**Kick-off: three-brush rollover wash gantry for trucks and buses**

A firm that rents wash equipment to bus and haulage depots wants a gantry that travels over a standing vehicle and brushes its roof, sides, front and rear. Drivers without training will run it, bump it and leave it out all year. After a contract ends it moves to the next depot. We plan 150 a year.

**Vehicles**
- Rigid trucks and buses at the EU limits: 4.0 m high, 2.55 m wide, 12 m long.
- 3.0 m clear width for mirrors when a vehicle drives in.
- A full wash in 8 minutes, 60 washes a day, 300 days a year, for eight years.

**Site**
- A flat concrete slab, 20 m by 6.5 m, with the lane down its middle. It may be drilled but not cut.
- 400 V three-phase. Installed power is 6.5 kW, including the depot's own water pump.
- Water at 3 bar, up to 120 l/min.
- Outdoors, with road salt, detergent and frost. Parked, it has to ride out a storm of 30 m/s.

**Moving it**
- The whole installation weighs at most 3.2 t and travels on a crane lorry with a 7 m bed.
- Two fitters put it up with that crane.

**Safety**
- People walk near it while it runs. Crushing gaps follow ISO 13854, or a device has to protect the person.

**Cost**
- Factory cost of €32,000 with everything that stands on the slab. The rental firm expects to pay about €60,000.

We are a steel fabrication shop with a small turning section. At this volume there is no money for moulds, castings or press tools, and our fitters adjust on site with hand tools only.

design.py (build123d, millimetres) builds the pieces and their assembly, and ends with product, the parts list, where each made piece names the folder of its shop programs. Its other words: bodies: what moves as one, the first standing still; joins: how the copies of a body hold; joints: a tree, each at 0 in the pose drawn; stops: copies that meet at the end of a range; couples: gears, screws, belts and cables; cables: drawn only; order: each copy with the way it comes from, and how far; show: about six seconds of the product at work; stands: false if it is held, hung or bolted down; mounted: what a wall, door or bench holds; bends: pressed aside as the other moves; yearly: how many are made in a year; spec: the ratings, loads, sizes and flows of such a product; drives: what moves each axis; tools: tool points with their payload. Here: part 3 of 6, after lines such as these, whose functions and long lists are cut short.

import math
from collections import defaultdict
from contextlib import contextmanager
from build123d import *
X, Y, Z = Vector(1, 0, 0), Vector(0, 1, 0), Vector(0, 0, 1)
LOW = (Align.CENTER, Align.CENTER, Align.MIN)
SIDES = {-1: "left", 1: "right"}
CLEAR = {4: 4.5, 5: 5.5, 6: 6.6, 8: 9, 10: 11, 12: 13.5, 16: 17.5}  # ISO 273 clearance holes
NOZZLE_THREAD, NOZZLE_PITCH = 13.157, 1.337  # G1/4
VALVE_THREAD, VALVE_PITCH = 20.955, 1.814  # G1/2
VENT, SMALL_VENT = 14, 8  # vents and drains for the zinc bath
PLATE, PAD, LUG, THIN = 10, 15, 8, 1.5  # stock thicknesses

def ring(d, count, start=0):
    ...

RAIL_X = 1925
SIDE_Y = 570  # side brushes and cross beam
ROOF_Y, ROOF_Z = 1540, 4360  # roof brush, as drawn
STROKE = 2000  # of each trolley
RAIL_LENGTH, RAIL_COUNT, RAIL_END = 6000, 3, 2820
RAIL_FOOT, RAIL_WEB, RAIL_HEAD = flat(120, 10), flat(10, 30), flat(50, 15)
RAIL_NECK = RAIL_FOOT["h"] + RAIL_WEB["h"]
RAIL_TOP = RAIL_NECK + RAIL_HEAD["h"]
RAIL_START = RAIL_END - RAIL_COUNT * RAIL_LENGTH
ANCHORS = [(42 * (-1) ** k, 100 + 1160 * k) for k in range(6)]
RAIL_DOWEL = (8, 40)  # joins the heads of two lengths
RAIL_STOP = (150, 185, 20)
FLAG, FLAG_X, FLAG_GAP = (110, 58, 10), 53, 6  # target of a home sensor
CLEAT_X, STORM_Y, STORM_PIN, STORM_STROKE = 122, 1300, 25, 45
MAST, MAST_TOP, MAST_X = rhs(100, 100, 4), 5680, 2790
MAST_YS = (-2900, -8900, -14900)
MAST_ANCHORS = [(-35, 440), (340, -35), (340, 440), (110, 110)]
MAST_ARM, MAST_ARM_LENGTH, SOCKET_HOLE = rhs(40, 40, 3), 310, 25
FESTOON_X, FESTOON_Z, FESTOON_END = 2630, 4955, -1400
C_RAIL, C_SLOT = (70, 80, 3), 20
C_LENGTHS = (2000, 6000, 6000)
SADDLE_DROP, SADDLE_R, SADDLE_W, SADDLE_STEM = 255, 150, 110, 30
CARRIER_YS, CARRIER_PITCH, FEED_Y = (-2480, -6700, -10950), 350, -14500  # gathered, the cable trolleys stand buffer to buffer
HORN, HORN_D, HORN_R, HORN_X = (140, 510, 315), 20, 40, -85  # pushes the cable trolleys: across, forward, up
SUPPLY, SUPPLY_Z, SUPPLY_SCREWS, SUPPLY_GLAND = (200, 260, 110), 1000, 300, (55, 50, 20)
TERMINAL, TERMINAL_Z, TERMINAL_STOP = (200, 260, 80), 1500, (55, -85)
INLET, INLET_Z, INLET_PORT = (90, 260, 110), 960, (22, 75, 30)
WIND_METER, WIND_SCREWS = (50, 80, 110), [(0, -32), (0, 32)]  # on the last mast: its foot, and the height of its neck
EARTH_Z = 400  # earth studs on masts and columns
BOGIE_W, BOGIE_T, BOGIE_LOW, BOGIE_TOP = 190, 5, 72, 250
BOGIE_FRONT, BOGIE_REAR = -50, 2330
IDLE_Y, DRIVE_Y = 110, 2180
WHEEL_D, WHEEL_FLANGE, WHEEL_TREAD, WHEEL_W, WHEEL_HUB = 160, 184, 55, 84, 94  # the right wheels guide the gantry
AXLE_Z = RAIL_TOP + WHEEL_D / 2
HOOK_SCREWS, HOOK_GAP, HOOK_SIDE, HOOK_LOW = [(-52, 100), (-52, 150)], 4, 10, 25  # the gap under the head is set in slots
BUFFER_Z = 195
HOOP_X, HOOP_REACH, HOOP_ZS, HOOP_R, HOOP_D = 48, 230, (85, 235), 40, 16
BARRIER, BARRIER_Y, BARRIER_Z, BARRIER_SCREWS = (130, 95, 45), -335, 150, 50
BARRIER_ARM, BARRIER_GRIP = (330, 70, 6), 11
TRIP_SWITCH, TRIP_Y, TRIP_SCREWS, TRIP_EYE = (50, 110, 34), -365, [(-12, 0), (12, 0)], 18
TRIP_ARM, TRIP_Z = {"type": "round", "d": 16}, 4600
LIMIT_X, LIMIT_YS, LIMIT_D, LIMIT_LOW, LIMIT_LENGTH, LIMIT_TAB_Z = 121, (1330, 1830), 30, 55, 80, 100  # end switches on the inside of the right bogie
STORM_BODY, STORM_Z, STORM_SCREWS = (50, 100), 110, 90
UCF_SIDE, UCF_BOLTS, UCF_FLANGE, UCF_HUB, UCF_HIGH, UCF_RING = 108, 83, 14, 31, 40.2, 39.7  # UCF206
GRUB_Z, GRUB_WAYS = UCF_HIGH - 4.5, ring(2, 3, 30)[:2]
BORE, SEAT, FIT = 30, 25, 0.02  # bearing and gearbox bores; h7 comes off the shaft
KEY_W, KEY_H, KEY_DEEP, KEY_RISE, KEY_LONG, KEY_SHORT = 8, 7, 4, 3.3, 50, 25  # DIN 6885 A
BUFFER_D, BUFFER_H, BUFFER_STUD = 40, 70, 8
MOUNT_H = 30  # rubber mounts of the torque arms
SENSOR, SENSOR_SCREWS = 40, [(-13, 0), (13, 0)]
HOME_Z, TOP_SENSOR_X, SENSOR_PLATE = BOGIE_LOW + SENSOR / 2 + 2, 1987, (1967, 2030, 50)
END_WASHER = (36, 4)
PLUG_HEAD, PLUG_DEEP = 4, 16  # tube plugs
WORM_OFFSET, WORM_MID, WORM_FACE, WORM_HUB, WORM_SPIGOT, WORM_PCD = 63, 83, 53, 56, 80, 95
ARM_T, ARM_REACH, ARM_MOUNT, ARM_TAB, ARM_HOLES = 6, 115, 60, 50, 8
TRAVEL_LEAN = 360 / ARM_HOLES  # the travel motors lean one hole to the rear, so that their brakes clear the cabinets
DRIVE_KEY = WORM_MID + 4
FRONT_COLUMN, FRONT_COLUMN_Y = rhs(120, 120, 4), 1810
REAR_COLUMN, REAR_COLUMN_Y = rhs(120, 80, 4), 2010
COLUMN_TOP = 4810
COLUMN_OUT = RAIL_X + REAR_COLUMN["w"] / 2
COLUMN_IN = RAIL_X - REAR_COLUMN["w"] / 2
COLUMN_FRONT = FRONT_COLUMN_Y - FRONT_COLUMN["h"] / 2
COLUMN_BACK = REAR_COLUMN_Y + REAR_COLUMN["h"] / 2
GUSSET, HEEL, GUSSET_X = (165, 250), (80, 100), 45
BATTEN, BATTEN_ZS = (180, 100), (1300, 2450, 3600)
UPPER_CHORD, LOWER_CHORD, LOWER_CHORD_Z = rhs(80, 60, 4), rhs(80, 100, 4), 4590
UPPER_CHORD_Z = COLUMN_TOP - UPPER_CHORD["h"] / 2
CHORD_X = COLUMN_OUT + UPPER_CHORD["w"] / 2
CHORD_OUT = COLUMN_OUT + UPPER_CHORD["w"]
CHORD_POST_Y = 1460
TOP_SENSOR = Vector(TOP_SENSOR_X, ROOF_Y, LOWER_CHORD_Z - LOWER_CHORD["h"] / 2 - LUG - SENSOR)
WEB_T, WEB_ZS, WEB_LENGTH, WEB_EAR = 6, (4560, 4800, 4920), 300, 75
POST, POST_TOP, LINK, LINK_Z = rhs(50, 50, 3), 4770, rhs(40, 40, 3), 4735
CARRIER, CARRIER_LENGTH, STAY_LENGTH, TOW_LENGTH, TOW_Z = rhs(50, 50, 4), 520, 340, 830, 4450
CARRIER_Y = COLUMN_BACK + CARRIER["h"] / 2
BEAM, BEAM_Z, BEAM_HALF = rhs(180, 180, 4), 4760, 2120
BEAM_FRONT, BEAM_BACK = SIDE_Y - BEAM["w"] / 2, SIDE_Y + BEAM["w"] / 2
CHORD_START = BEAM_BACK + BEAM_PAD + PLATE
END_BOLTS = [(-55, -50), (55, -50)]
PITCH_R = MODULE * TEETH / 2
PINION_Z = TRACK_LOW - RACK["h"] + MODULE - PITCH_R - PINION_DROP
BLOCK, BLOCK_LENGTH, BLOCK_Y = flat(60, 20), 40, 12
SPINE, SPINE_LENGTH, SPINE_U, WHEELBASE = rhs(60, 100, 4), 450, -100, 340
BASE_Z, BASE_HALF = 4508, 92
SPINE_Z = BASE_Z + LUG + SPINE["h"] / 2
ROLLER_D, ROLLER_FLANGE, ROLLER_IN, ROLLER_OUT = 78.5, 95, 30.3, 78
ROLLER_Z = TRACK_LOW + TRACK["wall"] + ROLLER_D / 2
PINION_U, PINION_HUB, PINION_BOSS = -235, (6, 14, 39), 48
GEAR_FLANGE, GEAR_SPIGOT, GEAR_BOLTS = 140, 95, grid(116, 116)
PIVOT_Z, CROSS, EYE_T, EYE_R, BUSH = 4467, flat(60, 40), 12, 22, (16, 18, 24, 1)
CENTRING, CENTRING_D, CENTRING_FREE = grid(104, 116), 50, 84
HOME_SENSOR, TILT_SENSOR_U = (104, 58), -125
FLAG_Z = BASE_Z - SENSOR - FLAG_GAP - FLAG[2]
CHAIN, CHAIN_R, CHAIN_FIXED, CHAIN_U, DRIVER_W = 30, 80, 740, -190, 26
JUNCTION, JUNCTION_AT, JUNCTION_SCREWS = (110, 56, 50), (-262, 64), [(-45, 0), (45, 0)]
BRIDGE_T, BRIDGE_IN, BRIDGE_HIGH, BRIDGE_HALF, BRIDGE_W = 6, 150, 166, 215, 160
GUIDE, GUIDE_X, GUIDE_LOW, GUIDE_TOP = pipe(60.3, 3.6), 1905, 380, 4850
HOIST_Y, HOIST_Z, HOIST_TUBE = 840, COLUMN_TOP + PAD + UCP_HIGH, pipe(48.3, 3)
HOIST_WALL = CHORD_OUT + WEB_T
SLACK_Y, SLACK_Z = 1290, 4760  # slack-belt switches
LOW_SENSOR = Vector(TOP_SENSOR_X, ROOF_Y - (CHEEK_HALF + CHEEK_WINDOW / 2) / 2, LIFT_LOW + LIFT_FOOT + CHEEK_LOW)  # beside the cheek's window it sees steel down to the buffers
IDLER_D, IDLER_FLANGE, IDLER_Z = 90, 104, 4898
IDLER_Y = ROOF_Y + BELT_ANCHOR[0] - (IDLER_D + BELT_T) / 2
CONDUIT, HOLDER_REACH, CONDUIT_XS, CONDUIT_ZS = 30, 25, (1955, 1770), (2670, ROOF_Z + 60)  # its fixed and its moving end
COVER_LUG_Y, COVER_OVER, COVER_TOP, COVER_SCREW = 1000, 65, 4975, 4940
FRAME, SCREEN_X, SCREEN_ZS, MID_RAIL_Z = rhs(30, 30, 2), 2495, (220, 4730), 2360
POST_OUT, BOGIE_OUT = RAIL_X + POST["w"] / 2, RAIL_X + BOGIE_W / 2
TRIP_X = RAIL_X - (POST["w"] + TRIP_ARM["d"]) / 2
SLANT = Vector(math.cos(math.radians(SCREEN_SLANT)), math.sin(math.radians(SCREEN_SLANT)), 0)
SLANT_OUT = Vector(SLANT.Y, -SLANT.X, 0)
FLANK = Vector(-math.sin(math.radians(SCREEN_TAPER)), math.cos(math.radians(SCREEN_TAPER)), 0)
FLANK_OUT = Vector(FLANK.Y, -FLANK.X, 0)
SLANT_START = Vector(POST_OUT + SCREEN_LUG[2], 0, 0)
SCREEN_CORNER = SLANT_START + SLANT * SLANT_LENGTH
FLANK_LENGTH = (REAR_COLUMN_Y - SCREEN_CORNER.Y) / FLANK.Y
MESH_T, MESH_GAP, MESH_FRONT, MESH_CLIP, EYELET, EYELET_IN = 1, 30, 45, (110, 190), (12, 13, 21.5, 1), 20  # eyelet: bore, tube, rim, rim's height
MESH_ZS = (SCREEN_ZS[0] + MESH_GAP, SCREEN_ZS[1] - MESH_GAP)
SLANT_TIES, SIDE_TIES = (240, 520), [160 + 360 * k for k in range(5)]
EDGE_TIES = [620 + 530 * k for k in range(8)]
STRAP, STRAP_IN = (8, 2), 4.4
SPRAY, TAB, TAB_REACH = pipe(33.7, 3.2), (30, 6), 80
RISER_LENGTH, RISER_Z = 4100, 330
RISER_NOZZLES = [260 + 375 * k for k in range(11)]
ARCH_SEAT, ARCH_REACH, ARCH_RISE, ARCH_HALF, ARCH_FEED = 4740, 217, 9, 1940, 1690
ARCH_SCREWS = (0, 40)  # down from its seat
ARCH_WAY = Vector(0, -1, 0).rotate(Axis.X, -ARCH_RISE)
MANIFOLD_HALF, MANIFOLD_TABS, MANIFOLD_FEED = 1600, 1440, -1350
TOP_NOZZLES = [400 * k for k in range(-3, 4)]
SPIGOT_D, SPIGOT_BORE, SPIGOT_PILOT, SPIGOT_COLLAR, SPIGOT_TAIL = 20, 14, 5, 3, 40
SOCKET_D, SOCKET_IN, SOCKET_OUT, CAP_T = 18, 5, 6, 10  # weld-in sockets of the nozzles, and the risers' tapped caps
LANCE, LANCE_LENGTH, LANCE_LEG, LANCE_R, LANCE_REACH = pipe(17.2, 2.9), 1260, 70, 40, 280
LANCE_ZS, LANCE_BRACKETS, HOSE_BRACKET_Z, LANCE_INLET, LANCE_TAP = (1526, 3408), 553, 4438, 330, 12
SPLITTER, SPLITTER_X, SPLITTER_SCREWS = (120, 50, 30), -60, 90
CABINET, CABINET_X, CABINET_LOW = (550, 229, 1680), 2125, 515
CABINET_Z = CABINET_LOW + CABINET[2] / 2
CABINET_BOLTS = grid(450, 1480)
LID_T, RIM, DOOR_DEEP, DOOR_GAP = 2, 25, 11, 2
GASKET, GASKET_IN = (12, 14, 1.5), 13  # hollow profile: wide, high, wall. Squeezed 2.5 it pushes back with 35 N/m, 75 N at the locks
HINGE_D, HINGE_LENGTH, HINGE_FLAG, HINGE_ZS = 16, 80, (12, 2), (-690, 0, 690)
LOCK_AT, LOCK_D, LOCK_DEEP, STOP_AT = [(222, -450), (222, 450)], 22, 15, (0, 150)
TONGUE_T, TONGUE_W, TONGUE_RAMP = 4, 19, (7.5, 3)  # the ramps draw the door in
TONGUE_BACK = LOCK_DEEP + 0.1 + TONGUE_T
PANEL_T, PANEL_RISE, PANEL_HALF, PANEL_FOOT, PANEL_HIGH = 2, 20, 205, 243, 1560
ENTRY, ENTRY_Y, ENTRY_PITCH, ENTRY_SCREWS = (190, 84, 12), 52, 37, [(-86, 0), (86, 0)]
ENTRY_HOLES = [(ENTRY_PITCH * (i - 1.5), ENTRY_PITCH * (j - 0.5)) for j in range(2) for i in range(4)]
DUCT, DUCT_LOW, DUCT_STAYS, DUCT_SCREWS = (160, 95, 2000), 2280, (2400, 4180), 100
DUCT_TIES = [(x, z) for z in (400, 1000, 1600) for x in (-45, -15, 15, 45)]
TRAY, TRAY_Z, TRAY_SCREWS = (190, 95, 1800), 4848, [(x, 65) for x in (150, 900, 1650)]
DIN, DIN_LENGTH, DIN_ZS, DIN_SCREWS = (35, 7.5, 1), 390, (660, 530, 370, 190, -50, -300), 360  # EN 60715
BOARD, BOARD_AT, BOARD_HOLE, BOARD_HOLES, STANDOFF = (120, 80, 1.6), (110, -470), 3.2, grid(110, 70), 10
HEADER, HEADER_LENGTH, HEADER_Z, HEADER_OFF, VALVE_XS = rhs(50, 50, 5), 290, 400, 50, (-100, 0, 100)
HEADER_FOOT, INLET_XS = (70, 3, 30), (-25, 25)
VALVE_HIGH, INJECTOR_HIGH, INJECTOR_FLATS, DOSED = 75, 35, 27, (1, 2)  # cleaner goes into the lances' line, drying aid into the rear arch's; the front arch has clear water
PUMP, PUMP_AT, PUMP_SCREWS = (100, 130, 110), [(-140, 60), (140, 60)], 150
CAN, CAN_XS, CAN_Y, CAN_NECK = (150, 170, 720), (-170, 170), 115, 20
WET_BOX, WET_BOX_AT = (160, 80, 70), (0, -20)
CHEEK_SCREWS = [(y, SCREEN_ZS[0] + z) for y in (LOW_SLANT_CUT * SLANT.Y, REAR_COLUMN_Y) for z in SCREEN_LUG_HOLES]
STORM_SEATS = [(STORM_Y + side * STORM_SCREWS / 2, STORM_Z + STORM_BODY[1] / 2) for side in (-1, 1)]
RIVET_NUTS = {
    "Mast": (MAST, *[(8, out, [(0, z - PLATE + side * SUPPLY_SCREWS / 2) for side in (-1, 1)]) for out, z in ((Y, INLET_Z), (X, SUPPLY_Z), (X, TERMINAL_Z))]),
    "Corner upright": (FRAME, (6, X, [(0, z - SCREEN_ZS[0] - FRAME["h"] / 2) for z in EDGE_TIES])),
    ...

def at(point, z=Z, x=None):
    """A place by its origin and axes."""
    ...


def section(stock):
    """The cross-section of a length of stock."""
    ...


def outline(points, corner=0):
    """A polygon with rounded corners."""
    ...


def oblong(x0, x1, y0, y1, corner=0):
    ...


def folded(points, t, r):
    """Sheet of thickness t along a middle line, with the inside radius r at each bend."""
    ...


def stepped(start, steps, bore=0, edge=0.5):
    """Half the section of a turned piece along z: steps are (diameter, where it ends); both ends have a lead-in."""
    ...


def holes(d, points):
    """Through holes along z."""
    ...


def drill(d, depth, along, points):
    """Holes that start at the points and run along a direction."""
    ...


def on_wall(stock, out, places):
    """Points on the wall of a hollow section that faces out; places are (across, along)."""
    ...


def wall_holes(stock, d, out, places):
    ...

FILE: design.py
def eyelet_places():
    """For the slant and the flank: the way out, and the points in the middle of the cloth."""
    off, half = FRAME["w"] / 2 + MESH_T / 2, (MESH_ZS[1] - MESH_ZS[0]) / 2
    rows, edge = (EYELET_IN - half, half - EYELET_IN), [z - sum(MESH_ZS) / 2 for z in EDGE_TIES]
    faces = ((SLANT_START, SLANT, SLANT_OUT, SLANT_TIES, MESH_FRONT + EYELET_IN), (SCREEN_CORNER, FLANK, FLANK_OUT, SIDE_TIES, FLANK_LENGTH - MESH_GAP - EYELET_IN))
    return [(out, [start + out * off + along * s + Z * z for s, z in [(s, z) for s in ties for z in rows] + [(last, z) for z in edge]]) for start, along, out, ties, last in faces]


def make_eyelet():
    """As set, with its washer."""
    bore, tube, rim, high = EYELET
    with BuildPart() as eyelet:
        revolve(stepped(-MESH_T / 2 - high, [(rim, -MESH_T / 2), (tube, MESH_T / 2), (rim, MESH_T / 2 + high)], bore, 0.4))
    return eyelet.part


def strap(points):
    with BuildPart() as loop:
        with BuildSketch():
            Polygon(*points, align=None)
            offset(amount=STRAP[1])
            Polygon(*points, align=None, mode=Mode.SUBTRACT)
        extrude(amount=STRAP[0] / 2, both=True)
    return loop.part


def make_screen_tie():
    """Round a frame tube at the origin; x points to the cloth, y outward."""
    half, eye = FRAME["w"] / 2, MESH_GAP + EYELET_IN - STRAP_IN
    over = half + MESH_T + EYELET[3]
    return strap([(-half, -half), (half, -half), (eye, half - EYELET[3]), (eye, over), (-half, over)])


def make_post_tie():
    half = POST["w"] / 2
    eye = SLANT_START - X * RAIL_X + SLANT * (MESH_FRONT + EYELET_IN - STRAP_IN) + SLANT_OUT * (FRAME["w"] / 2)
    return strap([(-half, -half), (half, -half), tuple(eye + SLANT_OUT * 2)[:2], tuple(eye - SLANT_OUT)[:2], (half, half), (-half, half)])


# ---------------------------------------------------------------- Spray pipes


def make_riser():
    with BuildPart() as riser:
        extrude(section(SPRAY), RISER_LENGTH)
        wall_holes(SPRAY, SOCKET_D, X, [(0, z) for z in RISER_NOZZLES])
    return riser.part


def cross_pipe(half, feed):
    with BuildPart() as tube:
        extrude(section(SPRAY), half, both=True)
        wall_holes(SPRAY, SOCKET_D, X, [(0, z) for z in TOP_NOZZLES])
        wall_holes(SPRAY, SPIGOT_D, -X, [(0, feed)])
    return tube.part


def make_arch_pipe():
    return cross_pipe(ARCH_HALF, ARCH_FEED)


def make_roof_manifold():
    return cross_pipe(MANIFOLD_HALF, MANIFOLD_FEED)


def make_pipe_cap():
    with BuildPart() as cap:
        Cylinder(SPRAY["d"] / 2, CAP_T, align=LOW)
        Hole(NOZZLE_THREAD / 2)
    return cap.part


def make_nozzle_socket():
    """Its face takes the nozzle's seal."""
    with BuildPart() as socket:
        revolve(stepped(-SOCKET_IN, [(SOCKET_D, SOCKET_OUT)], NOZZLE_THREAD, 0.3))
    return socket.part


def make_frost_valve():
    """Drawn shut."""
    with BuildPart() as valve:
        with BuildSketch():
            RegularPolygon(9.5, 6, major_radius=False)
        extrude(amount=10)
        revolve(stepped(-8, [(NOZZLE_THREAD, 10), (18, 40), (10, 48)]))
        drill(7, 18, Z, [(0, 0, -8)])
        drill(6, 12, -Z, [(0, 0, 48)])
    return valve.part


def make_hose_spigot(collar=SPRAY["d"]):
    """For 19 mm hose."""
    tail = SPIGOT_COLLAR + SPIGOT_TAIL
    with BuildPart() as spigot:
        revolve(stepped(-SPIGOT_PILOT, [(SPIGOT_D - 0.2, 0), (collar, SPIGOT_COLLAR), (19, tail - 8), (20.5, tail)], SPIGOT_BORE))
    return spigot.part


def make_branch_spigot():
    """Set into the side of a pipe: without a collar, its seam lies open to the torch all round."""
    return make_hose_spigot(SPIGOT_D - 0.2)


def pipe_bracket(reach, t):
    with BuildPart() as tab:
        extrude(oblong(-TAB[0] / 2, reach + TAB[0] / 2, -TAB[0] / 2, TAB[0] / 2, 5), t)
        Hole(CLEAR[6] / 2)
    return tab.part


def make_pipe_tab():
    return pipe_bracket(TAB_REACH, TAB[1])


def make_arch_bracket():
    """x points forward and y down."""
    half, eye = TAB[0] / 2, (-ARCH_REACH * ARCH_WAY.Y, -ARCH_REACH * ARCH_WAY.Z)
    with BuildPart() as bracket:
        with BuildSketch():
            Polygon((0, -half), (eye[0], eye[1] - half), (eye[0], eye[1] + half), (0, half), align=None)
            add(oblong(-half, half, -half - 3, ARCH_SCREWS[1] + half, 5))
            with Locations(eye):
                Circle(25)
        extrude(amount=TAB[1])
        holes(SPRAY["d"] + 0.3, [eye])
        holes(CLEAR[6], [(0, down) for down in ARCH_SCREWS])
    return bracket.part


def make_lance_bracket():
    return pipe_bracket(LANCE_REACH, LUG)


def make_lance():
    half = LANCE_LENGTH / 2
    with BuildPart() as lance:
        with BuildLine() as path:
            FilletPolyline((LANCE_LEG, 0, -half), (0, 0, -half), (0, 0, half), (LANCE_LEG, 0, half), radius=LANCE_R)
        sweep(Plane(origin=(LANCE_LEG, 0, -half), z_dir=-X) * section(LANCE), path=path.line)
        drill(NOZZLE_THREAD, LANCE_TAP, -X, [(LANCE_LEG, 0, z) for z in (-half, half)])
        wall_holes(LANCE, 8, X, [(0, LANCE_INLET)])
    return lance.part


def make_nozzle():
    with BuildPart() as nozzle:
        with BuildSketch():
            RegularPolygon(7, 6, major_radius=False)
        extrude(amount=7)
        revolve(stepped(-8, [(NOZZLE_THREAD, 7), (11, 15)]))
        drill(7, 17, Z, [(0, 0, -8)])
        Hole(1)
    return nozzle.part


def make_hose_elbow():
    """Screwed into an injector, or, with a plain pilot, welded into a lance."""
    with BuildPart() as elbow:
        Box(14, 14, 22, align=LOW)
        with Locations((0, 0, -4)):
            Cylinder(4, 4, align=LOW)
        with Locations(at((0, 0, 14), X)):
            Cylinder(5, 30, align=LOW)
        drill(5, 20, Z, [(0, 0, -4)])
        drill(5, 30, X, [(0, 0, 14)])
    return elbow.part


def make_splitter():
    with BuildPart() as block:
        Box(*SPLITTER, align=LOW)
        with Locations(*[at((side * SPLITTER[0] / 2, y, SPLITTER[2] / 2), X * side) for side in (-1, 1) for y in (-14, 14)]):
            Cylinder(5, 22, align=LOW)
        with Locations((0, 0, SPLITTER[2])):
            Cylinder(9.5, SPIGOT_TAIL, align=LOW)
        holes(CLEAR[6], [(side * SPLITTER_SCREWS / 2, 0) for side in (-1, 1)])
    return block.part


# ---------------------------------------------------------------- Cabinets: x across, y out of the back wall toward the door, z up from the middle


def make_cabinet_shell():
    half, t = (CABINET[0] - THIN) / 2, THIN
    with BuildPart() as shell:
        extrude(folded([(-half, CABINET[1] - LID_T), (-half, t / 2), (half, t / 2), (half, CABINET[1] - LID_T)], t, 2), CABINET[2] / 2 - LID_T, both=True)
        drill(CLEAR[8], t, Y, [(x, 0, z) for x, z in CABINET_BOLTS])
    return shell.part


def make_cabinet_lid():
    with BuildPart() as lid:
        extrude(oblong(-CABINET[0] / 2, CABINET[0] / 2, 0, CABINET[1] - LID_T, 2), LID_T)
        extrude(oblong(-2 * ENTRY_PITCH - 1, 2 * ENTRY_PITCH + 1, ENTRY_Y - ENTRY_PITCH - 1, ENTRY_Y + ENTRY_PITCH + 1, 5), LID_T, mode=Mode.SUBTRACT)
        holes(CLEAR[5], [(x, ENTRY_Y + y) for x, y in ENTRY_SCREWS])
    return lid.part


def make_cabinet_front():
    w, h = CABINET[0] / 2, CABINET[2] / 2
    with BuildPart() as front:
        extrude(oblong(-w, w, -h, h, 1), LID_T)
        extrude(oblong(RIM - w, w - RIM, RIM - h, h - RIM, 5), LID_T, mode=Mode.SUBTRACT)
    return front.part


def make_door():
    """Its outer face lies at y = 0, its rim toward -y."""
    t, w, h = THIN, (CABINET[0] - THIN) / 2, (CABINET[2] - THIN) / 2
    with BuildPart() as door:
        extrude(folded([(-w, -DOOR_DEEP), (-w, -t / 2), (w, -t / 2), (w, -DOOR_DEEP)], t, 2), h - 2 - t / 2 - 1, both=True)
        extrude(Plane.YZ * folded([(-DOOR_DEEP, -h), (-t / 2, -h), (-t / 2, h), (-DOOR_DEEP, h)], t, 2), w - 2 - t / 2 - 1, both=True)
        drill(LOCK_D + 0.3, t, -Y, [(x, 0, z) for x, z in [*LOCK_AT, STOP_AT]])
    return door.part

def make_door_gasket():
    """A hollow D-profile, joined to a frame; it is drawn at its free height."""
    w, h, (wide, high, wall) = CABINET[0] / 2 - GASKET_IN, CABINET[2] / 2 - GASKET_IN, GASKET
    with BuildPart() as gasket:
        for skin, mode in ((0, Mode.ADD), (wall, Mode.SUBTRACT)):
            with BuildSketch(Plane.XZ) as profile:
                with Locations((w, high - wide / 2)):
                    Circle(wide / 2 - skin)
                    Rectangle(wide - 2 * skin, high - wide / 2 - skin, align=(Align.CENTER, Align.MAX))
            sweep(profile.sketch, oblong(-w, w, -h, h, wide).wire(), mode=mode)
        drill(2, wide / 2, Y, [(0, h - wide / 2 - 1, high / 3)])  # lets the air out
    return gasket.part


def hinge_half(up):
    r, (flag, t) = HINGE_D / 2, HINGE_FLAG
    with BuildPart() as half:
        with Locations(at((0, 0, 0), Z * up)):
            Cylinder(r, HINGE_LENGTH / 2, align=LOW)
        extrude(Plane.XY.offset(up * 4) * outline([(r + t, up * 1.5), (r + t, up * (flag - 3)), (r, up * (flag - 3)), (0, up * 1.5)]), HINGE_LENGTH / 2 - 8, dir=Z * up)
        Hole(4.03 if up > 0 else 4)
    return half.part


def make_hinge_pin():
    with BuildPart() as pin:
        revolve(stepped(4 - HINGE_LENGTH / 2, [(8, HINGE_LENGTH / 2 + 0.2), (14, HINGE_LENGTH / 2 + 4)]))
    return pin.part


def make_fixed_knuckle():
    return hinge_half(-1)


def make_door_knuckle():
    return hinge_half(1)


def make_lock_housing():
    with BuildPart() as housing:
        revolve(stepped(-LOCK_DEEP, [(LOCK_D, 0), (28, 4)], 14.1))
    return housing.part


def make_lock_nut(d, flats):
    with BuildPart() as nut:
        with BuildSketch():
            RegularPolygon(flats / 2, 6, major_radius=False)
            Circle(d / 2, mode=Mode.SUBTRACT)
        extrude(amount=5)
    return nut.part


def make_lock_plug():
    with BuildPart() as plug:
        revolve(stepped(-LOCK_DEEP - 0.1, [(14, 4.1), (20, 7)], edge=0.3))
        with Locations((0, 0, 7)):
            Box(8, 30, 16, align=LOW)
        with Locations((0, 0, -TONGUE_BACK)):
            Box(8, 8, TONGUE_T, align=LOW)
        drill(6, 12, Z, [(0, 0, -TONGUE_BACK)])
    return plug.part


def make_lock_tongue():
    with BuildPart() as tongue:
        with BuildSketch():
            SlotCenterPoint((16, 0), (0, 0), TONGUE_W)
            Rectangle(8.1, 8.1, mode=Mode.SUBTRACT)
        extrude(amount=TONGUE_T)
        for side in (-1, 1):
            edge, (wide, deep) = side * TONGUE_W / 2, TONGUE_RAMP
            extrude(Plane.YZ.offset(16) * outline([(edge, TONGUE_T), (edge - side * wide, TONGUE_T), (edge, TONGUE_T - deep)]), 30, dir=X, mode=Mode.SUBTRACT)
    return tongue.part


def make_stop_button():
    with BuildPart() as button:
        revolve(Plane.XZ * outline([(0, -13), (11, -13), (11, 0), (15, 0), (15, 11), (9, 11), (9, 20), (20, 22), (20, 32), (13, 39), (0, 39)]))
    return button.part


def make_stop_contacts():
    with BuildPart() as contacts:
        Cylinder(14.5, 14, align=LOW)
        with Locations((0, 0, 14)):
            Box(30, 38, 31, align=LOW)
        drill(LOCK_D, 13, Z, [(0, 0, 0)])
    return contacts.part


def panel(screws):
    t, rise, half = PANEL_T, PANEL_RISE - PANEL_T / 2, PANEL_HALF
    with BuildPart() as plate:
        extrude(folded([(-PANEL_FOOT, t / 2), (-half, t / 2), (-half, rise), (half, rise), (half, t / 2), (PANEL_FOOT, t / 2)], t, 2), PANEL_HIGH / 2, both=True)
        drill(CLEAR[8], t, Y, [(x, 0, z) for x, z in CABINET_BOLTS])
        for d, points in screws:
            drill(d, t, -Y, [(x, PANEL_RISE, z) for x, z in points])
    return plate.part


def make_switchgear_panel():
    return panel([(CLEAR[5], [(side * DIN_SCREWS / 2, z) for z in DIN_ZS for side in (-1, 1)]), (BOARD_HOLE, [(BOARD_AT[0] + a, BOARD_AT[1] + b) for a, b in BOARD_HOLES])])


def make_wet_panel():
    feet = [(side * (HEADER_LENGTH / 2 + HEADER_FOOT[2] - 10), HEADER_Z + z) for side in (-1, 1) for z in (-22, 22)]
    pumps = [(x, z + side * PUMP_SCREWS / 2) for x, z in PUMP_AT for side in (-1, 1)]
    return panel([(CLEAR[5], feet + pumps + [(WET_BOX_AT[0] + a, WET_BOX_AT[1] + b) for a, b in JUNCTION_SCREWS])])


def entry_plate(d):
    with BuildPart() as plate:
        extrude(oblong(-ENTRY[0] / 2, ENTRY[0] / 2, -ENTRY[1] / 2, ENTRY[1] / 2, 8), ENTRY[2])
        holes(d, ENTRY_HOLES)
        holes(CLEAR[5], ENTRY_SCREWS)
    return plate.part


def make_cable_entry():
    return entry_plate(19)


def make_hose_entry():
    return entry_plate(33)


def trough(wide, deep, long):
    half = (wide - THIN) / 2
    extrude(folded([(-half, deep), (-half, THIN / 2), (half, THIN / 2), (half, deep)], THIN, 2), long, dir=Z)


def make_duct():
    with BuildPart() as duct:
        trough(*DUCT)
        drill(CLEAR[6], THIN, Y, [(side * DUCT_SCREWS / 2, 0, z - DUCT_LOW) for z in DUCT_STAYS for side in (-1, 1)])
        drill(CLEAR[8], THIN, Y, [(x, 0, z) for x, z in DUCT_TIES])  # for cable ties
    return duct.part


def make_cable_tray():
    with BuildPart() as tray:
        trough(*TRAY)
        drill(CLEAR[6], THIN, X, [(-TRAY[0] / 2, up, along) for along, up in TRAY_SCREWS])
        drill(VENT, THIN, Y, [(0, 0, along) for along, _ in TRAY_SCREWS])  # drains
    return tray.part


def make_din_rail():
    w, h, t = DIN
    with BuildPart() as rail:
        extrude(Plane.YZ * outline([(-13.5, 0), (13.5, 0), (13.5, h - t), (w / 2, h - t), (w / 2, h), (12.5, h), (12.5, t), (-12.5, t), (-12.5, h), (-w / 2, h), (-w / 2, h - t), (-13.5, h - t)]), DIN_LENGTH / 2, both=True)
        holes(CLEAR[5], [(side * DIN_SCREWS / 2, 0) for side in (-1, 1)])
    return rail.part


SWITCHGEAR = {  # width, height, depth over the rail, terminals in a row
    "Main switch": (72, 90, 70, 4), "Breaker": (54, 86, 70, 3), "Contactor": (45, 78, 88, 3), "Reversing contactor": (90, 78, 88, 6),
    "Inverter": (72, 150, 135, 6), "Power supply": (50, 125, 115, 4), "Safety relay": (45, 100, 112, 5), "Controller": (170, 100, 75, 20),
    "Current transformers": (105, 90, 60, 3), "Terminal block": (320, 60, 45, 48), "Signal terminals": (320, 70, 60, 60), "Circuit protector": (36, 90, 80, 4),
}


def make_switchgear(name):
    """Clips on a top-hat rail whose face lies at z = 0; the terminals look to the front, in a row at the top and one at the bottom."""
    w, h, deep, count = SWITCHGEAR[name]
    hook = [(DIN[0] / 2 - 2, -4), (DIN[0] / 2 - 2, -DIN[2]), (DIN[0] / 2, -DIN[2]), (DIN[0] / 2, 0)]
    with BuildPart() as unit:
        extrude(Plane.YZ * outline([(-h / 2, -4), *[(-y, z) for y, z in hook], *hook[::-1], (h / 2, -4), (h / 2, deep - 18), (h / 2 - 18, deep - 18), (h / 2 - 18, deep), (18 - h / 2, deep), (18 - h / 2, deep - 18), (-h / 2, deep - 18)]), w / 2, both=True)
        drill(min(6, 0.6 * w / count), 4, -Z, [((k + 0.5) * w / count - w / 2, side * (h / 2 - 9), deep - 18) for k in range(count) for side in (-1, 1)])
        with Locations((0, 0, deep)):  # its lever or display
            Box(w - 10, 14, 4, align=LOW)
    return unit.part


def make_current_board():
    with BuildPart() as board:
        Box(*BOARD, align=LOW)
        holes(BOARD_HOLE, BOARD_HOLES)
    return board.part


def make_standoff():
    with BuildPart() as standoff:
        with BuildSketch():
            RegularPolygon(2.75, 6, major_radius=False)
        extrude(amount=STANDOFF)
        with Locations((0, 0, -6)):
            Cylinder(1.5, 6, align=LOW)
        drill(3, 7, -Z, [(0, 0, STANDOFF)])
    return standoff.part


def make_water_header():
    with BuildPart() as header:
        extrude(section(HEADER), HEADER_LENGTH / 2, both=True)
        wall_holes(HEADER, VALVE_THREAD, Y, [(0, x) for x in VALVE_XS])
        wall_holes(HEADER, SPIGOT_D, -Y, [(0, x) for x in INLET_XS])
    return header.part


def make_header_end():
    """Closes the header, and stands on the panel."""
    high, t, foot = HEADER_FOOT
    with BuildPart() as end:
        extrude(folded([(t / 2, HEADER_OFF + HEADER["w"] / 2 + 5), (t / 2, t / 2), (foot, t / 2)], t, 4), high / 2, both=True)
        drill(CLEAR[5], t, Y, [(foot - 10, 0, z) for z in (-22, 22)])
    return end.part


def make_solenoid_valve():
    with BuildPart() as valve:
        with BuildSketch():
            RegularPolygon(16, 6, major_radius=False)
        extrude(amount=VALVE_HIGH)
        revolve(stepped(-10, [(VALVE_THREAD, 0)]))
        with Locations(at((0, 0, 38), X)):  # diaphragm cover and coil
            Cylinder(26, 30, align=LOW)
            Box(36, 36, 78, align=LOW)
        Hole(6.5)
        drill(VALVE_THREAD, 11, -Z, [(0, 0, VALVE_HIGH)])
    return valve.part


def outlet(port):
    """Screws into a valve, and ends in a tail for 19 mm hose."""
    with BuildPart() as body:
        with BuildSketch():
            RegularPolygon(INJECTOR_FLATS / 2, 6, major_radius=False, rotation=30)
        extrude(amount=INJECTOR_HIGH)
        revolve(stepped(-10, [(VALVE_THREAD, INJECTOR_HIGH), (19, INJECTOR_HIGH + 35)]))
        Hole(6.5)
        if port:
            drill(8, 10, -X, [(INJECTOR_FLATS / 2, 0, INJECTOR_HIGH / 2)])
    return body.part


def make_injector():
    return outlet(True)


def make_check_valve():
    return outlet(False)


def make_dosing_pump():
    with BuildPart() as pump:
        extrude(oblong(-PUMP[0] / 2, PUMP[0] / 2, -PUMP[1] / 2, PUMP[1] / 2, 12), PUMP[2])
        extrude(oblong(-20, 20, -PUMP_SCREWS / 2 - 10, PUMP_SCREWS / 2 + 10, 5), 4)
        with Locations((0, 0, PUMP[2])):  # head with its two ports
            Cylinder(34, 34, align=LOW)
        with Locations(at((0, 0, PUMP[2] + 18), Y)):
            Cylinder(7, 110)
        holes(CLEAR[5], [(0, side * PUMP_SCREWS / 2) for side in (-1, 1)])
    return pump.part


def make_chemical_can():
    with BuildPart() as can:
        extrude(oblong(-CAN[0] / 2, CAN[0] / 2, -CAN[1] / 2, CAN[1] / 2, 25), CAN[2])
        fillet(can.edges().group_by(Axis.Z)[-1], 20)
        with Locations((0, CAN_NECK, CAN[2])):
            Cylinder(28, 25, align=LOW)
        extrude(Plane.XY.offset(3) * oblong(3 - CAN[0] / 2, CAN[0] / 2 - 3, 3 - CAN[1] / 2, CAN[1] / 2 - 3, 22), CAN[2] - 24, mode=Mode.SUBTRACT)
        drill(10, 60, -Z, [(0, CAN_NECK, CAN[2] + 25)])
    return can.part


# ---------------------------------------------------------------- Putting it together

PLACES, BODIES = defaultdict(list), defaultdict(list, site=[])
JOINS, JOINTS, COUPLES, BENDS, STOPS, DRIVES, TOOLS, MOUNTED = [], [], [], [], [], [], [], []
WATER_KG = 15  # what the filaments of a wet brush hold
STEPS = [[]]  # the order of assembly, and of the groups that are being built aside
BODY_OF, NAMED = {}, {}  # copies that a later step or the product refers to
CONDUIT_ENDS = Vector(CONDUIT_XS[0], COLUMN_FRONT - HOLDER_REACH, CONDUIT_ZS[0]), Vector(CONDUIT_XS[1], ROOF_Y + BRIDGE_IN + BRIDGE_T + HOLDER_REACH, CONDUIT_ZS[1])
# Screws in turning parts, drives and gimbals are fitted with threadlocker; pipe threads and the cabinets' mounting bolts with sealant


def copy(piece, place, body, **joins):
    """One more copy of a piece; the keywords name its joins and what they join it to."""
    PLACES[piece].append(place)
    name = f"{piece}-{len(PLACES[piece])}"
    BODIES[body].append(name)
    BODY_OF[name] = body
    JOINS.extend([name, other, how] for how, others in joins.items() for other in ([others] if isinstance(others, str) else others))
    return name


def put(names, way, travel=150, **more):
    """A step of the order: way is a direction, a list of moves, or how it is made up in place."""
    if isinstance(way, str):
        more["in_place"] = way
    elif isinstance(way, list):
        more["path"] = way
    elif way is not None:
        more.update({"from": way, "travel": travel})
    STEPS[-1].append({"put": names, **more})
    return names


def fit(piece, place, way=None, travel=150, body="gantry", **joins):
    return put([copy(piece, place, body, **joins)], way, travel)[0]


def screw_in(piece, points, out, body="gantry", travel=30):
    return put([copy(piece, at(p, out), body) for p in points], out, travel)


def bolts(d, length, points, out, body="gantry"):
    return screw_in(f"Bolt M{d}x{length}", points, out, body, length + 5)


def cap_screws(d, length, points, out, body="gantry", travel=50):
    return screw_in(f"Cap screw M{d}x{length}", points, out, body, travel)


def through_bolts(piece, points, out, grip):
    """M5 screws with nuts, which clamp grip millimetres between them."""
    screw_in(piece, points, out, travel=50)
    screw_in("Nut M5", [Vector(p) - out * grip for p in points], -out, travel=10)


def conduit_fitting(point, body="gantry"):
    fit("Conduit fitting", Pos(point), Z, 20, body)
    fit("Fitting nut", at(point, -Z), -Z, 15, body)


def rivet_nut(d, point, out, host):
    return copy(f"Rivet nut M{d}", at(point, out), BODY_OF[host], crimp=host)


def rivet_nuts(*tubes):
    for tube in tubes:
        piece, _, number = tube.rpartition("-")
        frame, (stock, *rows) = Plane(PLACES[piece][int(number) - 1]), RIVET_NUTS[piece]
        for d, wall, places in rows:
            out = frame.from_local_coords(wall) - frame.origin
            put([rivet_nut(d, frame.from_local_coords(q), out, tube) for q in on_wall(stock, wall, places)], out, 20)


def hose_end(point, way, tail, worm=Y):
    hose = fit("Hose end", at(point, way), way, SPIGOT_TAIL + 5, press=tail)
    fit("Hose clip", at(point + way * 20, way, worm), way, 30, clamp=hose)


def earth_stud(point, out, host, lead=Z, way=None):
    """The lug's barrel points along lead. Returns where its wire starts."""
    body, point = BODY_OF[host], Vector(point)
    fit("Earth stud", at(point, out), way or out, 15, body, weld=host)
    fit("Earth lug", at(point + out, out, lead), out, 15, body)
    fit("Nut M6", at(point + out * 2, out), out, 15, body)
    return point + out * 4 + lead * 22


def plug(piece, point, out, across, tube):
    fit(piece, at(point, out, across), out, PLUG_DEEP + 5, BODY_OF[tube], press=tube)


@contextmanager
def aside(name, way, travel=300, **more):
    """What is fitted inside is built as a group, which then goes in as one."""
    STEPS.append([])
    yield
    steps = STEPS.pop()
    STEPS[0].append({"group": name, "steps": steps})
    put(["@" + name], way, travel, **more)


def joint(name, kind, on, point, axis, moves=None, **more):
    JOINTS.append({"name": name, "type": kind, "on": on, "moves": moves or name, "at": Vector(point), "axis": axis, **more})
    return name


def rolling(name, on, point, axis, drive, pair):
    """A wheel that turns with the slide that it runs on."""
    joint(name, "hinge", on, point, axis)
    COUPLES.append({"follows": name, "drive": drive, "between": pair, "friction": True})


def side_point(s, x, y, z):
    return Vector(s * x, y, z)


def standing(point, along, t):
    """A plate of thickness t, upright and centred on the point, with its x along a level direction."""
    return at(Vector(point) - along.cross(Z) * (t / 2), along.cross(Z), along)


def lying(s, point, t):
    """A level plate whose x points outward: turned over for the left side."""
    return at(point, Z, X) if s > 0 else at(Vector(point) + Z * t, -Z, -X)


def spots(place, points, z=0):
    return [(place * Pos(a, b, z)).position for a, b in points]


def key(piece, shaft, d, middle, body):
    """Lays a key in the keyway of a shaft that stands at that place."""
    place = shaft * at((d / 2 - KEY_DEEP, 0, middle), X, Z)
    return fit(piece, place, Plane(shaft).x_dir, 15, body)


def bearing(piece, place, fixed, turning, way, travel):
    """A bearing unit, and the two grub screws with which its insert bites on the shaft."""
    put([copy(piece, place, fixed), copy(f"{piece} insert", place, turning)], way, travel)
    for radial in map(Vector, GRUB_WAYS):
        screw = place * at(radial * ((BORE - FIT) / 2 + 6) + Z * GRUB_Z, radial)
        fit("Set screw M6x6", screw, Plane(screw).z_dir, 25, turning)


def sensor(place, body, piece="Sensor", path=None):
    name = fit(piece, place, path or Plane(place).z_dir, 20, body)
    cap_screws(5, 40, spots(place, SENSOR_SCREWS, SENSOR - 7), Plane(place).z_dir, body)
    return name


def torque_lugs(wall, out, worm, host, body):
    for way in (out.cross(worm), worm.cross(out)):
        fit("Torque lug", at(wall - worm * ARM_REACH + way * (ARM_T / 2 + MOUNT_H), way, out.cross(way)), out, 100, body, weld=host)


def worm_drive(kind, label, wall, out, motor, worm, fixed, turning, lean=0):
    """A gearmotor on the keyed end of a shaft, with its torque arm between two rubber mounts; lean turns the motor toward the arm."""
    key("Key", at(wall, out, motor), SEAT, DRIVE_KEY, turning)
    middle, mount, across = wall + out * WORM_MID, wall + out * ARM_MOUNT - worm * ARM_REACH, out.cross(worm)
    with aside(f"{label} gearmotor", out, 160):
        pair = put([copy(f"{kind} gearmotor", at(middle, worm.cross(motor), worm) * Rot(0, 0, lean), fixed), copy(f"{kind} hollow shaft", at(middle, out, motor), turning)], None)
        arm = at(middle - out * WORM_FACE, out, -worm)
        with aside(f"{label} torque arm", -out, 150):
            fit("Torque tab", arm * standing(X * ARM_REACH, X, ARM_T), out, 20, fixed, weld=fit("Torque arm", arm, body=fixed))
        bolts(8, 16, spots(arm, ring(WORM_PCD, 4, lean), -ARM_T), -out, fixed)
        fit("Stud mount", at(mount + across * (ARM_T / 2), across), across, 40, fixed)
        fit("Tapped mount", at(mount - across * (ARM_T / 2), -across), -across, 40, fixed)
    for way in (across, -across):
        bolts(8, 16, [mount + way * (ARM_T / 2 + MOUNT_H + LUG)], way, fixed)
    fit("End washer", at(middle + out * WORM_HUB, out), out, 15, turning)  # the key carries the torque; this only holds the gearbox on
    bolts(10, 25, [middle + out * (WORM_HUB + END_WASHER[1])], out, turning)
    return pair


def lay_rails():
    for s, word in SIDES.items():
        for k in range(RAIL_COUNT):
            end = RAIL_END - k * RAIL_LENGTH
            lengthwise = lambda z: at(side_point(s, RAIL_X, end, z), -Y, X)
            foot = lengthwise(RAIL_FOOT["h"] / 2)
            if k:
                fit("Rail dowel", lengthwise(RAIL_TOP - RAIL_HEAD["h"] / 2), -Y, 30, "site")
            with aside(f"{word} rail {k + 1}", [Y * -RAIL_DOWEL[1], Z * 300] if k else Z):
                base = fit("Rail foot", foot, body="site")
                web = fit("Rail web", lengthwise(RAIL_NECK - RAIL_WEB["h"] / 2), Z, body="site", weld=base)
                head = fit("Rail head", lengthwise(RAIL_TOP - RAIL_HEAD["h"] / 2), Z, body="site", weld=web)
                NAMED.setdefault(f"{word} rail", head)
                if k in (0, RAIL_COUNT - 1):
                    face, along = (RAIL_START + RAIL_STOP[0], -Y) if k else (RAIL_END - RAIL_STOP[0], Y)
                    NAMED[word, "front stop" if k else "rear stop"] = fit("Rail stop", standing(side_point(s, RAIL_X, face, RAIL_TOP), along, RAIL_STOP[2]), Z, 200, "site", weld=head)
                if k == 0 and s > 0:
                    fit("Home flag", standing((RAIL_X + FLAG_X, BOGIE_REAR + PLATE + SENSOR / 2 + 45, RAIL_FOOT["h"]), Y, FLAG[2]), X, 100, "site", weld=base)
                if k == 0:
                    fit("Storm catch", at(side_point(s, RAIL_X, STORM_Y, 0), Z, X * s), X * s, 100, "site", weld=base)
                for y in [y for y in LIMIT_FLAGS if s > 0 and end - RAIL_LENGTH < y < end]:
                    fit("Limit flag", at((RAIL_X, y, 0), Z, -X), -X, 100, "site", weld=base)
                if k == RAIL_COUNT - 1:
                    NAMED[word, "rail earth"] = earth_stud((s * RAIL_X + ANCHORS[0][0], RAIL_START + 50, RAIL_FOOT["h"]), Z, base, -Y)
            MOUNTED.append(base)
            MOUNTED.extend(screw_in("Anchor", [(s * RAIL_X + across, end - along, RAIL_FOOT["h"]) for across, along in ANCHORS], Z, "site", 150))


def raise_masts():
    arm_z = FESTOON_Z + (C_RAIL[1] + MAST_ARM["h"]) / 2 + PAD
    for k, y in enumerate(MAST_YS):
        foot = Pos(MAST_X, y, 0)
        with aside(f"mast {k + 1}", Z):
            base = fit("Mast foot", foot, body="site")
            mast = fit("Mast", Pos(MAST_X, y, PLATE), Z, body="site", weld=base)
            for way in (X, Y):
                fit("Mast gusset", standing(Vector(MAST_X, y, PLATE) + way * (MAST["w"] / 2), way, LUG), way, 400, "site", weld=[base, mast])
            fit("Mast cap", Pos(MAST_X, y, MAST_TOP - LUG), Z, body="site", weld=mast)
            arm = fit("Mast arm", at((MAST_X - MAST["w"] / 2, y, arm_z), -X, -Y), -X, body="site", weld=mast)
            plug("Arm plug", (MAST_X - MAST["w"] / 2 - MAST_ARM_LENGTH, y, arm_z), -X, Y, arm)
            NAMED[y, "mast earth"] = earth_stud((MAST_X - 25, y + MAST["h"] / 2, EARTH_Z), Y, mast, -Z)
            if y == MAST_YS[-1]:
                rivet_nuts(mast)
                fit("Wind meter", Pos(MAST_X, y, MAST_TOP), Z, body="site")
                bolts(5, 12, spots(Pos(MAST_X, y, MAST_TOP), WIND_SCREWS, 4), Z, "site")
        MOUNTED.append(base)
        MOUNTED.extend(screw_in("Anchor", spots(foot, MAST_ANCHORS, PLATE), Z, "site", 150))
    track = lambda y: at((FESTOON_X, y, FESTOON_Z), -Y, X)
    starts = [FESTOON_END - sum(C_LENGTHS[:k]) for k in range(len(C_LENGTHS))]
    with aside("festoon", -X, 500):
        for k, start in enumerate(starts):
            if k:
                joiner = fit("Track joiner", track(start), -Y, 200, "site", clamp=length)
            length = fit("Festoon track" if k else "Short festoon track", track(start), -Y if k else None, 200, "site", **({"clamp": joiner} if k else {}))
            end = start - C_LENGTHS[k]
            if end < FEED_Y:
                fit("Festoon clamp", Pos(FESTOON_X, FEED_Y, FESTOON_Z), -Y, FEED_Y - end + 200, "site", clamp=length)
            for y in [y for y in MAST_YS if end < y < start]:
                fit("Track hanger", track(y), -Y, y - end + 100, "site", clamp=length)
        for k, y in reversed(list(enumerate(CARRIER_YS))):
            name = f"cable trolley {k + 1}"
            fit("Cable trolley", Pos(FESTOON_X, y, FESTOON_Z), Y, FESTOON_END - y + 200, name)
            joint(name, "slide", "site", (FESTOON_X, y, FESTOON_Z), Y)
            # The horn on the tow arm pushes the first trolley, each trolley's buffer the next, and the hoses draw them out again.
            gathered = CARRIER_Y + TRAVEL[0] - HORN[1] - HORN_D / 2 - SADDLE_STEM - k * CARRIER_PITCH
            COUPLES.append({"follows": name, "drive": "travel", "ratio": (gathered - y) / TRAVEL[0], "cable": True})
        fit("Track stop", track(FESTOON_END - 10), Y, 100, "site", clamp="Short festoon track-1")
    screw_in("Bolt M10x16", [(FESTOON_X, y, arm_z - MAST_ARM["h"] / 2 + MAST_ARM["wall"]) for y in MAST_YS], Z, "site", 60)
    # Whoever works the isolator or the terminal stands behind the last mast, out of the gantry's way
    for piece, out, z in (("Water inlet", Y, INLET_Z), ("Supply box", X, SUPPLY_Z), ("Operating terminal", X, TERMINAL_Z)):
        box = NAMED[piece] = at(Vector(MAST_X, MAST_YS[-1], z) + out * (MAST["w"] / 2), out, Z.cross(out))
        fit(piece, box, out, body="site")
        bolts(8, 20, spots(box, [(0, side * SUPPLY_SCREWS / 2) for side in (-1, 1)], 4), out, "site")
    screw_in("Stop button", spots(box, [TERMINAL_STOP], TERMINAL[2]), X, "site")


def weld_leg(s, word):
    p, out = lambda x, y, z: side_point(s, x, y, z), X * s
    bogie = fit(f"{word.capitalize()} bogie", Pos(s * RAIL_X, 0, 0))
    cheek = fit("Bogie cheek", standing(p(BOGIE_OUT - BOGIE_T / 2, 0, 0), Y, BOGIE_T), out, weld=bogie)
    front_end = fit("Bogie end", standing(p(RAIL_X, BOGIE_FRONT - PLATE / 2, 0), -out, PLATE), -Y, weld=[bogie, cheek])
    fit("Bogie end", standing(p(RAIL_X, BOGIE_REAR + PLATE / 2, 0), out, PLATE), Y, weld=[bogie, cheek])
    torque_lugs(p(BOGIE_OUT, DRIVE_Y, AXLE_Z), out, -Y, cheek, "gantry")
    arm = fit("Barrier arm", standing(p(RAIL_X - HOOP_X - (HOOP_D + BARRIER_ARM[2]) / 2, BOGIE_FRONT - PLATE, BARRIER_Z), -Y, BARRIER_ARM[2]), -Y, weld=front_end)
    fit("Guard hoop", standing(p(RAIL_X - HOOP_X, BOGIE_FRONT - PLATE, 0), -Y, 0), -Y, 400, weld=[front_end, arm])
    front = fit("Front column", Pos(p(RAIL_X, FRONT_COLUMN_Y, BOGIE_TOP)), Z, weld=bogie)
    rear = fit("Rear column", at(p(RAIL_X, REAR_COLUMN_Y, BOGIE_TOP), Z, out), Z, weld=bogie)
    columns = [front, rear]
    for x in (RAIL_X - GUSSET_X, RAIL_X + GUSSET_X):
        fit("Column gusset", standing(p(x, COLUMN_FRONT, BOGIE_TOP), -Y, LUG), -Y, 200, weld=[bogie, front])
    fit("Heel gusset", standing(p(RAIL_X - GUSSET_X, COLUMN_BACK, BOGIE_TOP), Y, LUG), Y, weld=[bogie, rear])
    for z in BATTEN_ZS:
        fit("Batten", standing(p(COLUMN_OUT + WEB_T / 2, (FRONT_COLUMN_Y + REAR_COLUMN_Y) / 2 + 10, z), Y, WEB_T), out, weld=columns)
    fit("Column cap", Pos(p(RAIL_X, REAR_COLUMN_Y, COLUMN_TOP)), Z, weld=columns)
    lower = fit("Lower chord", at(p(CHORD_X, CHORD_START, LOWER_CHORD_Z), Y, -X), out, weld=columns)
    strut = fit("Short post", Pos(p(CHORD_X, CHORD_POST_Y, LOWER_CHORD_Z + LOWER_CHORD["h"] / 2)), Z, weld=lower)
    upper = fit("Upper chord", at(p(CHORD_X, CHORD_START, UPPER_CHORD_Z), Y, -X), out, weld=[*columns, strut])
    fit("Chord end", standing(p(CHORD_X, CHORD_START - PLATE / 2, BEAM_Z), X, PLATE), -Y, weld=[lower, upper])
    web = fit("Chord web", standing(p(CHORD_OUT + WEB_T / 2, HOIST_Y, HOIST_Z), Y, WEB_T), out, weld=[lower, upper])
    if s > 0:
        torque_lugs(p(HOIST_WALL, HOIST_Y, HOIST_Z), out, Y, web, "gantry")
        fit("Sensor plate", Pos(TOP_SENSOR + Z * SENSOR), -Z, weld=lower)
        fit("Sensor stand", standing(LOW_SENSOR + X * ((SENSOR + LUG) / 2), Y, LUG), Z, weld=bogie)
        fit("Conduit holder", Pos(CONDUIT_ENDS[0]), -Y, weld=front)
        for y in LIMIT_YS:
            fit("Switch tab", at((RAIL_X - LIMIT_X, y, LIMIT_TAB_Z), Z, -X), -X, weld=bogie)
    fit("Switch plate", lying(s, p(GUIDE_X, SLACK_Y, SLACK_Z), LUG), -out, weld=upper)
    for y in (HOIST_Y, ROOF_Y):
        fit("Bearing pad", Pos(p(CHORD_X, y, COLUMN_TOP)), Z, weld=upper)
    for y in (COVER_LUG_Y, IDLER_Y):
        fit("Idler lug", standing(p(COLUMN_OUT - EYE_T / 2, y, IDLER_Z), Y, EYE_T), -out, weld=upper)
    carriers = []
    for piece, length, heights in (("Cabinet carrier", CARRIER_LENGTH, [CABINET_Z + z for _, z in CABINET_BOLTS[:2]]), ("Duct stay", STAY_LENGTH, DUCT_STAYS), ("Tow arm", TOW_LENGTH, [TOW_Z] * (s > 0))):
        carriers += [(fit(piece, at(p(COLUMN_IN, CARRIER_Y, z), out, Y.cross(out)), Y, weld=rear), length, z) for z in heights]
    pedestal = fit("Short post", Pos(p(GUIDE_X, ROOF_Y, BOGIE_TOP)), Z, weld=bogie)
    fit("Guide seat", lying(s, p(GUIDE_X, ROOF_Y, GUIDE_LOW - 2 * PLATE), PLATE), Z, weld=pedestal)
    post = NAMED[word, "post"] = fit("Post", at(p(RAIL_X, 0, BOGIE_TOP), Z, out), Z, weld=bogie)
    link = fit("Post link", at(p(RAIL_X, POST["h"] / 2, LINK_Z), Y, -X), Z, weld=post)
    fit("Link end", standing(p(RAIL_X, BEAM_FRONT - PAD - PLATE / 2, LINK_Z), X, PLATE), Z, weld=link)
    fit("Trip arm", at(p(TRIP_X, POST["h"] / 2, TRIP_Z), -Y, Z), -out, weld=post)
    NAMED[word, "leg earth"] = earth_stud(p(RAIL_X + 20, COLUMN_BACK, EARTH_Z), Y, rear)
    if s > 0:
        fit("Tow clamp", Pos(FESTOON_X, CARRIER_Y, TOW_Z + CARRIER["h"] / 2), Z, weld=carriers[-1][0])
        fit("Push horn", Pos(FESTOON_X + HORN_X, CARRIER_Y, TOW_Z + CARRIER["h"] / 2), Z, weld=carriers[-1][0])
        conduit_fitting(CONDUIT_ENDS[0])
    rivet_nuts(front, rear, post, *(carrier for carrier, _, z in carriers if z != TOW_Z))
    put([rivet_nut(6, p(BOGIE_OUT, y, z), out, cheek) for y, z in CHEEK_SCREWS] + [rivet_nut(8, p(BOGIE_OUT, y, z), out, cheek) for y, z in STORM_SEATS], out, 20)
    plug("Post plug", p(RAIL_X, 0, POST_TOP), Z, X, post)
    plug("Lower chord plug", p(CHORD_X, COLUMN_BACK, LOWER_CHORD_Z), Y, X, lower)
    plug("Upper chord plug", p(CHORD_X, COLUMN_BACK, UPPER_CHORD_Z), Y, X, upper)
    for carrier, length, z in carriers:
        plug("Carrier plug", p(COLUMN_IN, CARRIER_Y, z), -out, Y, carrier)
        plug("Carrier plug", p(COLUMN_IN + length, CARRIER_Y, z), out, Y, carrier)


def wheel_set(s, word, y, driven):
    name, out, centre = f"{word} {'drive' if driven else 'idle'} wheel", X * s, side_point(s, RAIL_X, y, AXLE_Z)
    inside = BOGIE_W / 2 - BOGIE_T
    with aside(name, -Z):
        fit("Drive axle" if driven else "Idle axle", at(centre + out * (BOGIE_W / 2 * driven), out, Z), body=name)
        key("Key", at(centre, out, Z), BORE, 0, name)
        wheel = fit("Wheel" if s > 0 else "Wide wheel", at(centre, out, Z), -out, 150, name)
        for way in (out, -out):
            fit("Shim pack", at(centre + way * (WHEEL_HUB / 2), way), way, 250, name)
            bearing("Flange bearing", at(centre + way * inside, -way, Z.cross(-way)), "gantry", name, way, 250)
    for way in (out, -out):
        for z in (UCF_BOLTS / 2, -UCF_BOLTS / 2):
            seats = [centre + Y * a + Z * z for a in (-UCF_BOLTS / 2, UCF_BOLTS / 2)]
            bolts(10, 30, [q + way * (BOGIE_W / 2) for q in seats], way)
            put([copy("Nut M10", at(q + way * (inside - UCF_FLANGE), -way), "gantry") for q in seats], [way * -18.5, Z * -200])
    rolling(name, "gantry", centre, X, "travel", [wheel, NAMED[f"{word} rail"]])
    return name


def storm_lock(s, word):
    """Parked, the pin is let down into the catch beside the rail; its switch then bars the travel, the brushes, the trolleys and the lift."""
    name, out, point = f"{word} storm pin", X * s, side_point(s, RAIL_X + CLEAT_X, STORM_Y, STORM_Z)
    pair = put([copy("Storm pin", at(point, Z, out), name), copy("Storm lock", at(point, Z, out), "gantry")], out)
    bolts(8, 20, [side_point(s, BOGIE_OUT + LUG, y, z) for y, z in STORM_SEATS], out)
    joint(name, "slide", "gantry", point, Z, range=[-STORM_STROKE, 0], holds_by=pair)
    STOPS.extend({"joint": name, "at": end, "between": pair} for end in (-STORM_STROKE, 0))

def stand_leg(s, word):
    p, out = lambda x, y, z: side_point(s, x, y, z), X * s
    with aside(f"{word} leg", Z):
        weld_leg(s, word)
        wheel_set(s, word, IDLE_Y, False)
        driven = wheel_set(s, word, DRIVE_Y, True)
        NAMED[word, "travel drive"] = worm_drive("Travel", f"{word} travel", p(BOGIE_OUT, DRIVE_Y, AXLE_Z), out, Z, -Y, "gantry", driven, TRAVEL_LEAN)
        for y, way, stop, limit in ((BOGIE_FRONT - PLATE, -Y, "front stop", TRAVEL[0]), (BOGIE_REAR + PLATE, Y, "rear stop", TRAVEL[1])):
            buffer = fit("Stop buffer", at(p(RAIL_X, y, BUFFER_Z), way), way, 20)
            STOPS.append({"joint": "travel", "at": limit, "between": [buffer, NAMED[word, stop]]})
        eye = at(p(RAIL_X - HOOP_X - HOOP_D / 2 - BARRIER_ARM[2], BARRIER_Y, BARRIER_Z), -out, -Y)
        fit("Light barrier", eye, -out)
        cap_screws(5, 16, spots(eye, [(25, side * BARRIER_SCREWS / 2) for side in (-1, 1)], BARRIER_GRIP), -out)
        trip = NAMED[word, "trip"] = at(p(RAIL_X - HOOP_X - HOOP_D / 2, TRIP_Y, BARRIER_Z), out, Y * s)
        fit("Trip switch", trip, out)
        cap_screws(5, 16, spots(trip, TRIP_SCREWS, BARRIER_GRIP), out)
        storm_lock(s, word)
        if s > 0:
            sensor(at(p(RAIL_X + FLAG_X, BOGIE_REAR + PLATE, HOME_Z), Y, -X), "gantry")
            sensor(at(LOW_SENSOR + X * (SENSOR / 2), -X, Y), "gantry")
            for y in LIMIT_YS:
                fit("End switch", Pos(RAIL_X - LIMIT_X, y, LIMIT_LOW), Z)
                for z, way in ((LIMIT_TAB_Z + TAB[1], Z), (LIMIT_TAB_Z, -Z)):
                    fit("Switch nut", at((RAIL_X - LIMIT_X, y, z), way, Y), way, 50)
    for y, way, hand in ((BOGIE_FRONT - PLATE, -Y, -out), (BOGIE_REAR + PLATE, Y, out)):
        fit("Hook", standing(p(RAIL_X, y, 0) + way * (PLATE / 2), hand, PLATE), -hand, 100)
        bolts(10, 20, [p(RAIL_X, y, z) + hand * x + way * PLATE for x, z in HOOK_SCREWS], way)


def trolley(s, word):
    body, slide, out = f"{word} trolley", f"{word} traverse", X * s
    p = lambda u, v, z: side_point(s, RAIL_X + u, SIDE_Y + v, z)
    with aside(body, out, 700):
        base = NAMED[word, "base"] = fit("Trolley base", lying(s, p(0, 0, BASE_Z), LUG), body=body)
        spine = fit("Trolley spine", at(p(SPINE_U, 0, SPINE_Z), X, Y), Z, body=body, weld=base)
        NAMED[word, "dog"] = fit("Stop block", Pos(p(SPINE_U, s * BLOCK_Y, SPINE_Z + SPINE["h"] / 2)), Z, body=body, weld=spine)
        fit("Spine end", at(p(SPINE_U - SPINE_LENGTH / 2, 0, SPINE_Z), -out, Y), -out, body=body, weld=spine)
        fit("Stop buffer", at(p(SPINE_U - SPINE_LENGTH / 2 - PLATE, 0, SPINE_Z), -out), -out, 20, body)  # the trolleys share the middle of the track, and can meet only here
        fit("Motor plate", at(p(PINION_U, -BASE_HALF, PINION_Z), -Y, X), -Y, body=body, weld=base)
        fit("Chain driver", standing(p(CHAIN_U, 0, BASE_Z + LUG), Y, LUG), Z, body=body, weld=base)
        gimbal_eyes(p(0, 0, PIVOT_Z), Y, Z, base, body)
        for k, (end, way) in enumerate((end, way) for end in (-1, 1) for way in (-Y, Y)):
            name, point = f"{word} trolley roller {k + 1}", p(SPINE_U + end * WHEELBASE / 2, 0, ROLLER_Z)
            roller = fit("Trolley roller", at(point, way), Z if way == -Y else way, 120, name)
            if way == -Y:
                fit("Trolley axle", at(point, Y), Y, 200, body)
            fit("Circlip 20", at(point + way * (ROLLER_OUT + 0.25), way), way, 15, body)
            rolling(name, body, point, Y, slide, [roller, NAMED["track", way.Y]])
        NAMED[word, "springs"] = screw_in("Centring spring", [p(u, v, BASE_Z) for u, v in CENTRING], -Z, body)
        sensor(at(p(*HOME_SENSOR, BASE_Z), -Z, -X), body)
        box = at(p(*JUNCTION_AT, BASE_Z), -Z, -X)
        fit("Junction box", box, -Z, body=body)
        cap_screws(5, 16, spots(box, JUNCTION_SCREWS, 8), -Z, body)
    pinion, flange = f"{word} pinion", p(PINION_U, -BASE_HALF - LUG, PINION_Z)
    roll = flange.X / PITCH_R
    shaft, case = at(flange, Y, Vector(-math.sin(roll), 0, math.cos(roll))), at(flange, Y, out)
    with aside(f"{word} traverse drive", -Y):
        pair = put([copy("Traverse gearmotor", case, body), copy("Traverse output", shaft, pinion)], None)
        key("Short key", shaft, SEAT, (PINION_HUB[0] + PINION_HUB[2]) / 2, pinion)
        wheel = fit("Pinion", shaft, Y, 50, pinion)
        fit("End washer", at(flange + Y * PINION_HUB[2], Y), Y, 15, pinion)
        bolts(10, 25, [flange + Y * (PINION_HUB[2] + END_WASHER[1])], Y, pinion)
    bolts(8, 20, spots(case, GEAR_BOLTS, -12), -Y, body)
    end = at(side_point(s, BEAM_HALF + PLATE, SIDE_Y, BEAM_Z), out, Y * s)
    with aside(f"{word} track end", out):
        plate = fit("Track end", end)
        fit("Home flag", Pos(side_point(s, BEAM_HALF + PLATE - FLAG[0] / 2, SIDE_Y + HOME_SENSOR[1] - FLAG[1] / 2, FLAG_Z)), -out, weld=plate)
        buffer = fit("Stop buffer", at(spots(end, [(0, BASE_Z + LUG / 2 - BEAM_Z)])[0], -out), -out, 20)
    bolts(10, 20, spots(end, END_BOLTS, PLATE), out)
    spare = BEAM_HALF + PLATE - BUFFER_H - (RAIL_X + SPINE_U + SPINE_LENGTH / 2)
    joint(slide, "slide", "gantry", p(0, 0, ROLLER_Z), -out, body, range=[-spare, STROKE])
    joint(pinion, "hinge", body, flange, Y)
    COUPLES.append({"follows": pinion, "drive": slide, "ratio": round(s * math.degrees(1 / PITCH_R), 5), "between": [wheel, "Rack-1"]})
    STOPS.extend([{"joint": slide, "at": -spare, "between": [base, buffer]}, {"joint": slide, "at": STROKE, "between": [NAMED[word, "dog"], NAMED[word, "block"]]}])
    DRIVES.append({"joint": slide, "by": pair, "rated": 1420, "peak": 2100, "speed": 150})  # 60 N m on a pitch radius of 42
